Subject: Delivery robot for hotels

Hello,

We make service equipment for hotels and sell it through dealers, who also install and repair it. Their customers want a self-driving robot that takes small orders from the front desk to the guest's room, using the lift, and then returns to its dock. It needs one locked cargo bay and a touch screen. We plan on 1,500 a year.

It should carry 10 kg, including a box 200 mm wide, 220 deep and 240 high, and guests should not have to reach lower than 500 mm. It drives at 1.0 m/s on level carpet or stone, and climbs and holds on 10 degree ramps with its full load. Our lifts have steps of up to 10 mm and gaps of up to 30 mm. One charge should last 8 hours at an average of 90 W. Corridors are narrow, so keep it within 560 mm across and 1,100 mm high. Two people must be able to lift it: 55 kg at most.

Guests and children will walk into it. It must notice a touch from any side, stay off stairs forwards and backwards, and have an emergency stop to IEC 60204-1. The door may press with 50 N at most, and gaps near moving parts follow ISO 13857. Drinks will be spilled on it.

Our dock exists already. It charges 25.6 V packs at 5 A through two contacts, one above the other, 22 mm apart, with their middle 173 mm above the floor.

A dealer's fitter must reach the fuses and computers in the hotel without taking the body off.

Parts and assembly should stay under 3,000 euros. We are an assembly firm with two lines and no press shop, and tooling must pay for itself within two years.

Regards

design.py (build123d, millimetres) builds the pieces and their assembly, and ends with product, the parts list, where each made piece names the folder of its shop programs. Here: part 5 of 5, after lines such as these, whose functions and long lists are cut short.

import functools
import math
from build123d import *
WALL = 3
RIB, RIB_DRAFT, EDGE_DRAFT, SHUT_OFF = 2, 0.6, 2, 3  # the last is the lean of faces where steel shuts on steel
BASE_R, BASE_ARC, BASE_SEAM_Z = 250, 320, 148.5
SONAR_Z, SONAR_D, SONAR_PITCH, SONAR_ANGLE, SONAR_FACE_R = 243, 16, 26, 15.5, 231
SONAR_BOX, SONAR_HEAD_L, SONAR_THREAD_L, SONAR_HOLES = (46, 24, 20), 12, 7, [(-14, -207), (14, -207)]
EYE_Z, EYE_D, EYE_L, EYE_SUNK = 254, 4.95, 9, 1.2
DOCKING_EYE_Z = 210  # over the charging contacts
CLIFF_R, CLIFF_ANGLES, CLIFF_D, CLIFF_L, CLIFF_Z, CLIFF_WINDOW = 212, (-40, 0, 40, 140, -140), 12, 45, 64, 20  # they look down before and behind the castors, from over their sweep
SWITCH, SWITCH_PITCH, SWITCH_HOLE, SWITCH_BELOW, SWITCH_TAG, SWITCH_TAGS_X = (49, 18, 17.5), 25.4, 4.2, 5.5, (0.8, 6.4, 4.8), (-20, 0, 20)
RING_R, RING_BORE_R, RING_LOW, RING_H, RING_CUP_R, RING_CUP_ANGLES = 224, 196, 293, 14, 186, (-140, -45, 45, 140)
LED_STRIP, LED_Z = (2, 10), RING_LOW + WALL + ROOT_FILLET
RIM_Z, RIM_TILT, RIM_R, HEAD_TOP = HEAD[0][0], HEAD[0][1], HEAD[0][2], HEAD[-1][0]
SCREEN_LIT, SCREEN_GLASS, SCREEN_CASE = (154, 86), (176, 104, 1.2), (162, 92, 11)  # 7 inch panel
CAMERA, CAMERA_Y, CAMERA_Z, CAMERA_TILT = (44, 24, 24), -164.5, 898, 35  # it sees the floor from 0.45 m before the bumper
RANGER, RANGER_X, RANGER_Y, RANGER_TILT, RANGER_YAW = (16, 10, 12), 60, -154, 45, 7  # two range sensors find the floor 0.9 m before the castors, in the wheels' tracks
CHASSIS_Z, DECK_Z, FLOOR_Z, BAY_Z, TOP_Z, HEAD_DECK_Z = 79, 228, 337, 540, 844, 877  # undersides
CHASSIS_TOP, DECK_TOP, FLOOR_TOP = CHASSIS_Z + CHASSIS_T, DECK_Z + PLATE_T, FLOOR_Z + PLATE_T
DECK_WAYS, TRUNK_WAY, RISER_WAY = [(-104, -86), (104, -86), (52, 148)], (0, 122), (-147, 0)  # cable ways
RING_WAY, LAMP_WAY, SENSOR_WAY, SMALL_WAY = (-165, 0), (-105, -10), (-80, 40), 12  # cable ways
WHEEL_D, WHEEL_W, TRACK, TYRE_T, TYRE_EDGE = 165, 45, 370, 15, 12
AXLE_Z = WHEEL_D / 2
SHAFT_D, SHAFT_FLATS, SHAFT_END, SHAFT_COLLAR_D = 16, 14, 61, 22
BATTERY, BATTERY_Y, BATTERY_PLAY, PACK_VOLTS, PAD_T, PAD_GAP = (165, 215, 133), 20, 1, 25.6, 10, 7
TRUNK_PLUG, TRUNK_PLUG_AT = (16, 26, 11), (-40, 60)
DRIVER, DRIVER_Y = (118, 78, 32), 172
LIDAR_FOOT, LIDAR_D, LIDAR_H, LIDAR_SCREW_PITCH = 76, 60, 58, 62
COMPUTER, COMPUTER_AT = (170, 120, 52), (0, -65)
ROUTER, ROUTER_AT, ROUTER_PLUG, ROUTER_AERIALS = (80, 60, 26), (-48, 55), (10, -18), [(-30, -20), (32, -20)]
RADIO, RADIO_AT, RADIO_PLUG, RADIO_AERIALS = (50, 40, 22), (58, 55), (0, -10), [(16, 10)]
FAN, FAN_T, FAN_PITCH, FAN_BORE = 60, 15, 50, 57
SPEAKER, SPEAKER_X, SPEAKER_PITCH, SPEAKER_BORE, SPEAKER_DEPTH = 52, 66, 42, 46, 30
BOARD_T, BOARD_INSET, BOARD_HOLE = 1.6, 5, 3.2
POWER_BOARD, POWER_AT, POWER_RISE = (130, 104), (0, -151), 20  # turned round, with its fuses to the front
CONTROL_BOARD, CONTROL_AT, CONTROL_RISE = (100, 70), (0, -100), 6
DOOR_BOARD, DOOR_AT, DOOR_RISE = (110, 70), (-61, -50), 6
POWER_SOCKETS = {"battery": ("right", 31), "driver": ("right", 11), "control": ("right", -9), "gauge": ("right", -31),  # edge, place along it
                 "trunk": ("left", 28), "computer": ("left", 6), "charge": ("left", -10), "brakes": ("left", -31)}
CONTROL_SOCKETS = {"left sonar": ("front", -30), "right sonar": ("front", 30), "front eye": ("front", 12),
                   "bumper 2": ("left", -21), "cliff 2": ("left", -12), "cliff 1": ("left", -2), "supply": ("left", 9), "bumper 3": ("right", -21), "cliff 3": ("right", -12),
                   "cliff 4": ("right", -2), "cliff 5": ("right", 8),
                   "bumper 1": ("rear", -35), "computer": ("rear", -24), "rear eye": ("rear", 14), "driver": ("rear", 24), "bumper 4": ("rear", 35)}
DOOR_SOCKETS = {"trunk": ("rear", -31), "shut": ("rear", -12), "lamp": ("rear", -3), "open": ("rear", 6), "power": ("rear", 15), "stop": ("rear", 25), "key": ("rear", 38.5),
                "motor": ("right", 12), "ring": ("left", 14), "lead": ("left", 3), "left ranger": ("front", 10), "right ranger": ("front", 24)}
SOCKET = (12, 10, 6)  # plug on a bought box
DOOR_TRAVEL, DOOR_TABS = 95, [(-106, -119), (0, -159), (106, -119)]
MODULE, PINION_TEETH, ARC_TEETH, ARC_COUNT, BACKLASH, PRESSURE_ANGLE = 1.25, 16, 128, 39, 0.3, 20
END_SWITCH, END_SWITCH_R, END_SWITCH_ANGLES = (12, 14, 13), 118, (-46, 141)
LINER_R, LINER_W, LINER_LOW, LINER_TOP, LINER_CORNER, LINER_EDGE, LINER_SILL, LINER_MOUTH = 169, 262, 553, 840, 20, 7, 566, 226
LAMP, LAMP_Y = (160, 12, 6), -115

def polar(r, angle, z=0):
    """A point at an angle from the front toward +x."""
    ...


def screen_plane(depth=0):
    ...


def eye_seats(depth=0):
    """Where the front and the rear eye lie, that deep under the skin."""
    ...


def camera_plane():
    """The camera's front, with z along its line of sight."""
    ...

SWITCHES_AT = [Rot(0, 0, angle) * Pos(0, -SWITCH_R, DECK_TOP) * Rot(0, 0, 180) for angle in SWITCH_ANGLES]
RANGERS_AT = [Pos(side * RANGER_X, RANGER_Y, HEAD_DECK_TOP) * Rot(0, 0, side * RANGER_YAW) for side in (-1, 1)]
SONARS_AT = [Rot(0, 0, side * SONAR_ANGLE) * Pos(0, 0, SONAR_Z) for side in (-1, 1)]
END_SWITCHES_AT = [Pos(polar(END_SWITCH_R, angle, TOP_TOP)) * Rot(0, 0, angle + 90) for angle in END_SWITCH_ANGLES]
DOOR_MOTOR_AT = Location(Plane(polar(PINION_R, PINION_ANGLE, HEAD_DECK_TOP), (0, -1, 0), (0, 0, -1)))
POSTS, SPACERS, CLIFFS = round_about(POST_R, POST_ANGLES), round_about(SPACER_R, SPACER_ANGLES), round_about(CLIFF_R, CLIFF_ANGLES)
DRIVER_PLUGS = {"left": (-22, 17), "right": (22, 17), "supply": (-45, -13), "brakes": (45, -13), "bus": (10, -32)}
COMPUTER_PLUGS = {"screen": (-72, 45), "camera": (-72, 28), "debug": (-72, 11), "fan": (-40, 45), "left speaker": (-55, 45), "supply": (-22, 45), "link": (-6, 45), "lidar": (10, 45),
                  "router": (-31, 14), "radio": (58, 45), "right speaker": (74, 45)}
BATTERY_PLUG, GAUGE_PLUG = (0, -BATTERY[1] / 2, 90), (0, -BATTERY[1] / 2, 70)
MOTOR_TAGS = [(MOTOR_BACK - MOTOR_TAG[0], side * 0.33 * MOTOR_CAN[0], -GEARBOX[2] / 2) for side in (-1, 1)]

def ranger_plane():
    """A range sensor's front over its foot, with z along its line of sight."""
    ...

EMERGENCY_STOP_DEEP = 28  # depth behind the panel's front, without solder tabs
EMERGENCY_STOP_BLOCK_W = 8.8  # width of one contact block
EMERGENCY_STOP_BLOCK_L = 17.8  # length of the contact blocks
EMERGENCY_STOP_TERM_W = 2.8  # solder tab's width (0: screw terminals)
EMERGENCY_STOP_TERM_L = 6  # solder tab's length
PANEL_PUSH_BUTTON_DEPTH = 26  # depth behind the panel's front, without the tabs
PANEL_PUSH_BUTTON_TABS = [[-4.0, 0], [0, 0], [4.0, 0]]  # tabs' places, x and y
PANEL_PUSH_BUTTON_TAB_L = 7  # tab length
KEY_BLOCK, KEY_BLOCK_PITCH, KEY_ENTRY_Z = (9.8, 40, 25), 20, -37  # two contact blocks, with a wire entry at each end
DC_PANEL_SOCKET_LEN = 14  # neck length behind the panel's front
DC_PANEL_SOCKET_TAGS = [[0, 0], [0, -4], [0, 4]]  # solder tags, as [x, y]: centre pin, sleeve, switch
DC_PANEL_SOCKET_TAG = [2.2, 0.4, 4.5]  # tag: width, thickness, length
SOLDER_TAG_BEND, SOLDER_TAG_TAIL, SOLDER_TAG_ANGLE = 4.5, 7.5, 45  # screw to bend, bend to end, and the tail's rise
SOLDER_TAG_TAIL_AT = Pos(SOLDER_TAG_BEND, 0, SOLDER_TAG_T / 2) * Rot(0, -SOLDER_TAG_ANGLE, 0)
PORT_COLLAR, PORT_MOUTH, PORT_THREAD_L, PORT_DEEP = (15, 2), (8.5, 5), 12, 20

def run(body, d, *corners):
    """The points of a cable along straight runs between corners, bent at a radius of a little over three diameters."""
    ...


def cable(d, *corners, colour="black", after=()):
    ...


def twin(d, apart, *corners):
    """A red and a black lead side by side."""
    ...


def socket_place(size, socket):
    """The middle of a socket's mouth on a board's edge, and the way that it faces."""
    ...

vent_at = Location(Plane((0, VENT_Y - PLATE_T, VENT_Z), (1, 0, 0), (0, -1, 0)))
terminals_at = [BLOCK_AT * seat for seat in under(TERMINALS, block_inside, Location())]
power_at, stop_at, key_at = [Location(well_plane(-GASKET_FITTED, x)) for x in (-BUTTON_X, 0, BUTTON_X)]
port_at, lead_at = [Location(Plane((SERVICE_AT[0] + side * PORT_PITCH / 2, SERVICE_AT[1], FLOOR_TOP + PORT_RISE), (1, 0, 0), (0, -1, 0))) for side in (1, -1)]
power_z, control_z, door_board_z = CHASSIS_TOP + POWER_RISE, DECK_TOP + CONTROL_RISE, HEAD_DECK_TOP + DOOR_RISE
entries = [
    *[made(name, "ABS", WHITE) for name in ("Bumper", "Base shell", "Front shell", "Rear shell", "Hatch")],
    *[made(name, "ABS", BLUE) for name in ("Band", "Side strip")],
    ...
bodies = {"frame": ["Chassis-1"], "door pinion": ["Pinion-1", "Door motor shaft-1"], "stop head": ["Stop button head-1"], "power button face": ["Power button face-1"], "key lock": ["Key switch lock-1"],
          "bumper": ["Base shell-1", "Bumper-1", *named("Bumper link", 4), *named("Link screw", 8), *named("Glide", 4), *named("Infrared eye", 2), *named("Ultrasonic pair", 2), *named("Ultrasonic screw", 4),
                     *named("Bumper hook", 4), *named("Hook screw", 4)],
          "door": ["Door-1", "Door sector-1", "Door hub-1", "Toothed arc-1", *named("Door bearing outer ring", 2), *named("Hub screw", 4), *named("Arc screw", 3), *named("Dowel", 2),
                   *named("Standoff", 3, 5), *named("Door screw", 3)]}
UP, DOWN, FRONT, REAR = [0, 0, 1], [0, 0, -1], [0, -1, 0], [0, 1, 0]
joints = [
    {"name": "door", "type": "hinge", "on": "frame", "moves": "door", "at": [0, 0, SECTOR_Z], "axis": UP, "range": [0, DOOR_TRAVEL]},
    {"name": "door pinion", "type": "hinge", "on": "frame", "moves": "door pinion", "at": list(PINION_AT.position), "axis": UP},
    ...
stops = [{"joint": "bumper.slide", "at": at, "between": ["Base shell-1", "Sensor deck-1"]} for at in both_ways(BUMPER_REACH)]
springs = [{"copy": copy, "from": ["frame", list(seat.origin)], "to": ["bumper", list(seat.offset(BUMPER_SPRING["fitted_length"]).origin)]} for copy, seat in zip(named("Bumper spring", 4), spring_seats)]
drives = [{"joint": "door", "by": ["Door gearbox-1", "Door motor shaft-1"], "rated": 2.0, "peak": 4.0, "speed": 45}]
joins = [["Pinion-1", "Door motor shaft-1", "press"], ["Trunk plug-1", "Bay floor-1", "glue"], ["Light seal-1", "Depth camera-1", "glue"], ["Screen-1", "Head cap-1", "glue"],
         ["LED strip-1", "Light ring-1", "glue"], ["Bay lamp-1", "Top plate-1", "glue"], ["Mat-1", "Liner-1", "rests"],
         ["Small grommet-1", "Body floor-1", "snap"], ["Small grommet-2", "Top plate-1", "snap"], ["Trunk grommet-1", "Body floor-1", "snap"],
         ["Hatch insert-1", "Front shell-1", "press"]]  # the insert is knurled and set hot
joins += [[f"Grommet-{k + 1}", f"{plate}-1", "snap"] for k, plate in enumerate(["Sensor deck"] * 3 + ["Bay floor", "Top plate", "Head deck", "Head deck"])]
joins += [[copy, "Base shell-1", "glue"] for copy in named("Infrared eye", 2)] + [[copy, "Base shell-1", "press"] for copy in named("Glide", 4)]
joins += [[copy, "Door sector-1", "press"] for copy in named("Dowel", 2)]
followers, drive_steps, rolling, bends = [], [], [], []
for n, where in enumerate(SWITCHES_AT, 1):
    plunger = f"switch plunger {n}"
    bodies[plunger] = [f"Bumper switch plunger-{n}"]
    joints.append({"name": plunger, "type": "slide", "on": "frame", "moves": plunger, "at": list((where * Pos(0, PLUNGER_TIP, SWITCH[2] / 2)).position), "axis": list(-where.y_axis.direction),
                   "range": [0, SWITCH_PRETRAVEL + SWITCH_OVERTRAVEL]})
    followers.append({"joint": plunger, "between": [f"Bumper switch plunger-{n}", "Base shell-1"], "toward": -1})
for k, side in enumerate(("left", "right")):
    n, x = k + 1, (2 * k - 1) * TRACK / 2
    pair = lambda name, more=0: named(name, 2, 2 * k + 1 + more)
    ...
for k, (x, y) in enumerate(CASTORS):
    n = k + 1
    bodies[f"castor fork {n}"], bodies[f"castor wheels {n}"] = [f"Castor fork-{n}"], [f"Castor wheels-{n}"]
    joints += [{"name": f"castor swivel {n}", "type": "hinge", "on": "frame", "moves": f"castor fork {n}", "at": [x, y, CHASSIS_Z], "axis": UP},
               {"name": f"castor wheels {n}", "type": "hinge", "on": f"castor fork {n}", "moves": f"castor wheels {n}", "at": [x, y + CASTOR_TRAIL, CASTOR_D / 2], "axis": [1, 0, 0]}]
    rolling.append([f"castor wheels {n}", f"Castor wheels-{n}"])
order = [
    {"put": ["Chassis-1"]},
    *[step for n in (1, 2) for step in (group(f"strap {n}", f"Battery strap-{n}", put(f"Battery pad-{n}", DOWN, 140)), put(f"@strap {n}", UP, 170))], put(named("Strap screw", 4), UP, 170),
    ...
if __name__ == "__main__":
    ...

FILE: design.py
    # Rails, all:
    #   pack, 25.6 V, 30 A: battery to power board by 2 x 4 mm2 and XT60 plugs; the dock charges it at 5 A through a fuse and two diodes side by side; a resistor drains their leakage, so the contacts are dead
    #   drive, 25.6 V, 2 x 10 A, peak 2 x 15 A: 30 A fuse and stop relay; 2 x 4 mm2 to the wheel driver. Before the relay closes, a MOSFET charges the driver for 0.5 s
    #     through 18 ohm, 5 W wirewound, behind a resettable fuse of 0.2 A; if the voltage does not rise, both stay open and the driver is dead
    #   logic, 25.6 V, 3 A: 5 A fuse and main relay; it feeds the two converters. The power button pulls the relay in and the controller holds it,
    #     so it shuts the computers down first, and switches off by itself with a tenth of the charge left
    #   trunk, 25.6 V: resettable fuses of 1.5 A (door board) and 1.1 A (power button and key switch, live from either blade fuse); on the door board 1.1 A (stop loop) and 0.5 A (lamps, end switches)
    #   rescue lead, 24 V 1 A: socket behind the hatch, 1.1 A resettable fuse and diode on the door board; it feeds the key switch when the pack is dead
    #   12 V, 5 A, of which 3.7 are used, from the power board: computer, and through it screen, lidar, router, fan and speakers; its USB ports feed camera and lift radio
    #   5 V, 0.5 A, from the power board: control board, ultrasonic pairs, cliff sensors and, at 3.3 V, the infrared eyes
    # Drives and inputs:
    #   hub motors: wheel driver, one cable each with three phases, Hall sensors, encoder and brake coil; the driver takes its orders by CAN
    #   brakes, 2 x 0.25 A: fed from behind the stop relay and switched on the power board, at a standstill. Without current their springs hold 10 N m, against 8.4 on a 10 degree ramp
    #   door motor, 0.15 A: bridge on the door board, limited to 0.27 A, which is 23 N at the door's edge; a shunt shows the rise, and the door opens again; its worm holds the door
    #   end switches, key switch, bay lamp and light ring: door board, which pulses the lamps down to a mean of 24 V
    #   range sensors, 3.3 V: door board, which stops the wheels by CAN, without the computer, when one loses the floor: 0.9 m of warning for a stop of 0.6 m
    #   bumper switches, cliff sensors, ultrasonic pairs and eyes: control board, with a serial line to the computer; the rear eye and the rear switches guide it on to the dock
    #   battery gauge, dock voltage and both sides of the stop relay: power board, on CAN; it finds a welded relay, and after a stop it waits for a reset on the screen
    #   stop button, category 1 to IEC 60204-1: one contact cuts the door bridge and the driver's quick-stop input, and the driver ramps the wheels down in 0.8 s (0.4 m from 1 m/s);
    #     the other cuts the stop relay, which a capacitor holds for 1 to 3 s at the most. Drive and brake coils are then dead; the computer runs on
    #   key switch, held against its spring: to the left it frees the brakes alone; to the right it wakes the door board and opens the door alone, unless the stop button is down
    # Driving limits, which keep all four castors down with 10 kg aboard: 1 m/s2 ahead and sideways on the level, and 0.3 m/s2 on ramps, which the control board's inertial sensor tells;
    # 0.25 m/s over sills, on ramps and over floor that the range sensors have not swept,
    # 0.2 m/s backward, and 0.1 m/s beside an obstacle, or 0.04 m/s there on a ramp, from which it stops within the bumper's stroke
    def socket(size, at, z, sockets, turn=1):
        def mouth(name, out=0, aside=0):
            (x, y), (u, v) = socket_place(size, sockets[name])
            return (at[0] + turn * (x + u * out - v * aside), at[1] + turn * (y + v * out + u * aside), z)
        return mouth

    def lid_plug(name, plugs=COMPUTER_PLUGS, at=COMPUTER_AT, lid=FLOOR_TOP + COMPUTER[2], rise=20):
        """The last two corners of a cable that comes down on a plug."""
        x, y = at[0] + plugs[name][0], at[1] + plugs[name][1]
        return [(x, y, lid + SOCKET[2] + rise), (x, y, lid + SOCKET[2])]

    def through(way, dx, dy, z0, z1):
        return [(way[0] + dx, way[1] + dy, z) for z in (z0, z1)]

    low, mid, high = power_z + BOARD_T + 4.4, control_z + BOARD_T + 2.4, door_board_z + BOARD_T + 2.4
    power, control, door = socket(POWER_BOARD, POWER_AT, low, POWER_SOCKETS, -1), socket(CONTROL_BOARD, CONTROL_AT, mid, CONTROL_SOCKETS), socket(DOOR_BOARD, DOOR_AT, high, DOOR_SOCKETS)
    driver = lambda name, rise: lid_plug(name, DRIVER_PLUGS, (0, DRIVER_Y), CHASSIS_TOP + DRIVER[2], rise)
    at = lambda where, *point: (where * Pos(point)).position
    trunk = lambda dy: (TRUNK_PLUG_AT[0], TRUNK_PLUG_AT[1] + dy, BAY_Z - TRUNK_PLUG[2] / 2)
    left_way, right_way, bus_way = DECK_WAYS
    stop_x, stop_y = EMERGENCY_STOP_BLOCK_W / 2, (EMERGENCY_STOP_BLOCK_L - 1.6 * EMERGENCY_STOP_TERM_W) / 2
    pack, gauge = [Vector(plug) + Vector(0, BATTERY_Y - SOCKET[2], CHASSIS_Z) for plug in (BATTERY_PLUG, GAUGE_PLUG)]
    cliff = lambda k, *heights: [(*CLIFFS[k], z) for z in (CLIFF_Z + CLIFF_L, *heights)]
    switch_ways = [[(-60, 95, mid), (-60, -32, mid)], [], [], [(62, 85, mid), (62, -32, mid)]]
    switch_tag = lambda where, x, back=0: at(where, x, -SWITCH_BELOW - SWITCH_TAG[1] - back, SWITCH[2] / 2)
    below = lambda point, z: (point.X, point.Y, z)
    key_entry = lambda x, way, out=0: at(key_at, x, way * (KEY_BLOCK[1] / 2 - 4 + out), KEY_ENTRY_Z)
    front_eye, rear_eye = [seat.offset(-EYE_L).origin for seat in eye_seats(EYE_SUNK)]
    cables = [
        cable(7, pack, (pack.X, -119, pack.Z), (-100, -119, pack.Z), (-100, -182, pack.Z), power("battery", 35), power("battery"), colour="red"),
        cable(7, power("driver"), power("driver", 24), (-97, -70, 198), (-97, 159, 198), *driver("supply", 76), colour="red"),
        *[cable(7, (way * 101, 95, 150), (way * 101, 189, 150), *driver(side, 28),
                after=run(f"{side} carrier", 7, (way * (TRACK / 2 - SHAFT_END), 0, AXLE_Z), (way * 101, 0, AXLE_Z), (way * 101, 0, AXLE_Z + 45))) for way, side in ((-1, "left"), (1, "right"))],

        *[cable(3, tag, bend, (bend.X, 194, tag.Z), (x, 194, tag.Z), (x, -141 - way * 2.5, tag.Z),
                power("charge", x - 65, -way * 2.5), power("charge", 0, -way * 2.5), colour=colour)
          for way, x, terminal, colour in ((1, 97, terminals_at[1], "red"), (-1, 91, terminals_at[0], "black"))
          for tag, bend in [[at(terminal * SOLDER_TAG_TAIL_AT, SOLDER_TAG_TAIL + out, 0, 0) for out in (0, 8)]]],
        cable(4, power("brakes"), power("brakes", 27), (92, -90, 140), (92, 159, 140), *driver("brakes", 18), colour="yellow"),
        cable(3, gauge, (gauge.X, -108, gauge.Z), (-77, -120, gauge.Z - 15), power("gauge", 12), power("gauge"), colour="grey"),
        cable(6, power("trunk"), power("trunk", 35), *through(right_way, 2, 3, 195, 255), (114, 122, 255), *through(TRUNK_WAY, 6, 0, 255, 470), trunk(64), trunk(TRUNK_PLUG[1] / 2), colour="grey"),
        cable(6, trunk(-TRUNK_PLUG[1] / 2), trunk(-50), (-90, 8, 500), *through(RISER_WAY, 4, 4, 500, 903), (-118, 48, 895), door("trunk", 30), door("trunk"), colour="grey"),
        cable(5, power("computer"), power("computer", 18), (83, -157, 198), *through(right_way, -5, -4, 205, 248), (107, 129, 248), *through(TRUNK_WAY, -2, 7, 248, 450),
              *lid_plug("supply", rise=52), colour="red"),
        cable(4, power("control"), power("control", 43), *through(left_way, 3, 4, 190, 246), control("supply", 25), control("supply"), colour="grey"),
        *[cable(3, *start, *through(way, dx, dy, 205, z), *over, control(name, 15), control(name), colour="grey") for name, start, way, dx, dy, z, over in (
            ("cliff 1", [*cliff(0, 195), (-141, -118, 205)], left_way, -5, 0, 254, [(-95, -99, 252)]), ("cliff 2", cliff(1, 195), left_way, 3, -5, 244, []),
            ("cliff 3", [*cliff(2, 195), (141, -118, 205)], right_way, 4, -5, 246, [(100, -112, 246)]))],
        *[cable(3, *cliff(k, 212), *through(bus_way, dx, dy, 212, 243.5), (x, 112, 243.5), (x, 80, 250), (x, -20, 250), (x + 14, -60, 250), control(name, x - 36), control(name), colour="grey")
          for name, k, dx, dy in (("cliff 4", 3, 6, 3), ("cliff 5", 4, -2.5, -5)) for x in [bus_way[0] + dx]],
        *[cable(1.3, switch_tag(where, x), switch_tag(where, x, 6), *[Vector(corner) + Vector(pin, 0, 0) for corner in way], control(f"bumper {n}", 12, -pin), control(f"bumper {n}", 0, -pin), colour="yellow")
          for n, (where, way) in enumerate(zip(SWITCHES_AT, switch_ways), 1) for pin, x in zip((-1, 1), SWITCH_TAGS_X[::2])],
        cable(4, control("driver"), control("driver", 12), (54, -28, mid), (54, 110, mid), *through(bus_way, 2, -2, 244, 175), *driver("bus", 54), colour="grey"),
        cable(4, control("computer"), control("computer", 12), (-50, -30, mid), (-50, 85, mid), *through(TRUNK_WAY, -6, -3, 246, 440), *lid_plug("link", rise=42)),
        cable(4, (0, LIDAR_D / 2 + SOCKET[2], DECK_TOP + 16), (0, 70, DECK_TOP + 16), *through(TRUNK_WAY, 1, -8, DECK_TOP + 16, 440), *lid_plug("lidar", rise=42)),
        *[cable(3, control(name, 34, way * 24), control(name, 12, way * 39), control(name, 12), control(name), colour="grey",  # the bow is slack for the bumper's travel
                after=run("bumper", 3, *[at(where, 0, SONAR_HEAD_L + SONAR_BOX[1] - SONAR_FACE_R + back, 0) for back in (0, 8)]))
          for where, name, way in zip(SONARS_AT, ("left sonar", "right sonar"), (-1, 1))],
        cable(2, (25, -186, 248), (25, -165, 243), control("front eye", 15), control("front eye"), colour="grey", after=run("bumper", 2, front_eye, front_eye + Vector(0, 4, 0))),
        cable(2, (50, 190, DOCKING_EYE_Z), *through(bus_way, -5, 2, DOCKING_EYE_Z, mid), (47, -25, mid), control("rear eye", 13), control("rear eye"), colour="grey",
              after=run("bumper", 2, rear_eye, *[(x, y, DOCKING_EYE_Z) for x, y in ((0, 222), (52, 222), (52, 214))])),
        cable(4, *lid_plug("router")[::-1], *lid_plug("port", {"port": ROUTER_PLUG}, ROUTER_AT, FLOOR_TOP + ROUTER[2], 46), colour="blue"),
        cable(3, *lid_plug("radio")[::-1], *lid_plug("port", {"port": RADIO_PLUG}, RADIO_AT, FLOOR_TOP + RADIO[2], 50)),
        *twin(1.5, (2, 0, 0), *lid_plug("fan", rise=35)[::-1], at(vent_at, -24, FAN / 2 + 13, FAN_T / 2), at(vent_at, -24, FAN / 2, FAN_T / 2)),
        *[lead for way, name in ((-1, "left speaker"), (1, "right speaker"))
          for lead in twin(1.6, (2.2, 0, 0), *lid_plug(name, rise=32)[::-1], *[at(vent_at, way * SPEAKER_X, up, SPEAKER_DEPTH + out) for up, out in ((40, 25), (0, 20), (0, 0))])],
        cable(5, *lid_plug("screen", rise=82)[::-1], *through(RISER_WAY, 4, -4, 480, 912), (-70, -45, 920),
              *[at(Location(screen_plane()), 0, SCREEN_CASE[1] / 4, -SCREEN_CASE[2] - SOCKET[2] - out) for out in (26, 0)]),
        cable(4, *lid_plug("camera", rise=62)[::-1], *through(RISER_WAY, -2.5, -6, 460, 903), (-122, -55, 903), (-100, -110, 902), (-38, -118, 904),
              *[at(Location(camera_plane()), -CAMERA[0] / 2 - out, 0, -CAMERA[1] / 2) for out in (16, 0)], colour="blue"),
        *[cable(2, door(name), door(name, 14), *[at(where * Location(ranger_plane()), 0, -RANGER[2] / 2 - out, 1 - RANGER[1]) for out in (12, 0)], colour="grey")
          for name, where in zip(("left ranger", "right ranger"), RANGERS_AT)],
        cable(4, *lid_plug("debug", rise=16)[::-1], at(port_at, 0, 46, -PORT_DEEP - 18), at(port_at, 0, 0, -PORT_DEEP - 18), at(port_at, 0, 0, -PORT_DEEP)),
        *[cable(1.6, *[at(lead_at, *tag, -DC_PANEL_SOCKET_LEN - DC_PANEL_SOCKET_TAG[2] - out) for out in (0, 14)], (-140, -125, 385 - 2 * pin), *through(RISER_WAY, -6, pin, 440 - 2 * pin, high + pin),
                (-154, -17, high + pin), (-134.7, -27, high + pin), Vector(door("lead", 18.7, pin)) + Vector(0, 0, pin), door("lead", 0, pin), colour=colour)
          for tag, pin, colour in zip(DC_PANEL_SOCKET_TAGS, (-1.2, 1.2), ("red", "black"))],
        *twin(1.5, (-1.4, 1.6, 1.4), door("ring"), door("ring", 15), (-131, 18, 888), (-150, 18, 888), *through(RISER_WAY, -3, 6, 888, 420), *through(RING_WAY, 0, 0, 380, 318),
              *[polar(RING_BORE_R + RIB + 1, -94, z) for z in (318, LED_Z + LED_STRIP[1])]),
        *twin(1.5, (1.6, 1.6, 0), door("lamp"), door("lamp", 25), *through(SENSOR_WAY, 1, -5, 892, 863), *through(LAMP_WAY, 0, 0, 863, 835), (-98, -70, 841), (-98, LAMP_Y, 841), (-LAMP[0] / 2, LAMP_Y, 841)),
        cable(3, door("shut"), door("shut", 25), *through(SENSOR_WAY, -5, 0, 892, 854), (-85, -20, 854), *[at(END_SWITCHES_AT[0], 0, END_SWITCH[1] / 2 + out, 7) for out in (20, 0)], colour="grey"),
        cable(3, door("open"), door("open", 25), *through(SENSOR_WAY, 3, 3, 892, 854), (10, 115, 854), *[at(END_SWITCHES_AT[1], 0, -END_SWITCH[1] / 2 - out, 7) for out in (20, 0)], colour="grey"),
        *[cable(1.3, door("stop", 0, pin), door("stop", 25, pin), (x, 55, z), below(tag, z), tag, colour="yellow")
          for pin, x, y, z in ((3, -stop_x, stop_y, 885), (1, -stop_x, -stop_y, high), (-1, stop_x, -stop_y, high), (-3, stop_x, stop_y, 885))
          for tag in [at(stop_at, x, y, -EMERGENCY_STOP_DEEP - EMERGENCY_STOP_TERM_L)]],
        *[cable(1.3, door("power", 0, pin), door("power", 25, pin), (tag.X, 55, high), below(tag, high), tag, colour="grey")
          for pin, tag in zip((1, -1), [at(power_at, *tab, -PANEL_PUSH_BUTTON_DEPTH - PANEL_PUSH_BUTTON_TAB_L) for tab in PANEL_PUSH_BUTTON_TABS])],
        *[cable(1.3, door("key", 0, pin), door("key", 15, pin), (10 - pin, 42 + pin, high), key_entry(x, -1, 16), key_entry(x, -1), colour="grey")
          for pin, x in ((3.75, -KEY_BLOCK_PITCH / 2), (-3.75, KEY_BLOCK_PITCH / 2))],
        *[cable(1.3, door("key", 0, pin), door("key", 15, pin), (10 - pin, 42 + pin, high), key_entry(-pin, -1, 16), key_entry(-pin, 1, 14), key_entry(x, 1, 14), key_entry(x, 1), colour="grey")
          for pin, x in ((1.25, -KEY_BLOCK_PITCH / 2), (-1.25, KEY_BLOCK_PITCH / 2))],
        *[cable(1.6, door("motor", 0, way), door("motor", 35, way), (tag.X - 28, tag.Y + 15 - 2 * way, tag.Z + 1.5 * way), (tag.X, tag.Y + 15 - 2 * way, tag.Z), tag, colour=colour)
          for way, tag, colour in zip((-1, 1), [at(DOOR_MOTOR_AT, *tag) for tag in MOTOR_TAGS], ("red", "black"))]]

    product = {
        "name": "Hotel delivery robot",
        "yearly": 1500,
        "pieces": {name: entry for one in entries for name, entry in one.items()},
        "bodies": bodies, "joins": joins, "joints": joints, "stops": stops, "springs": springs, "followers": followers, "bends": bends, "drives": drives,
        "couples": [{"follows": "door pinion", "drive": "door", "ratio": -ARC_TEETH / PINION_TEETH, "between": ["Pinion-1", "Toothed arc-1"]}],
        "rolls": {"along": FRONT, "wheels": rolling},
        "tools": [{"on": "Liner-1", "at": [0, 0, LINER_LOW + WALL], "payload_kg": 10}],
        "carries": [{"on": ["Mat-1"], "newtons": 100}],
        "cables": cables,
        "order": order,
        "show": [{"move": {"roll": 500}, "seconds": 2}, {"move": {"door": DOOR_TRAVEL}, "seconds": 2.1}, {"light": True, "seconds": 0.6}, {"move": {"door": 0}, "seconds": 2.1},
                 {"move": {"roll": 0}, "seconds": 1.5}],
        "spec": {"grams": 50000, "size": [2 * BASE_R, 2 * BASE_R, HEAD_TOP], "volts": PACK_VOLTS, "watts": 90, "run_hours": 8},
    }
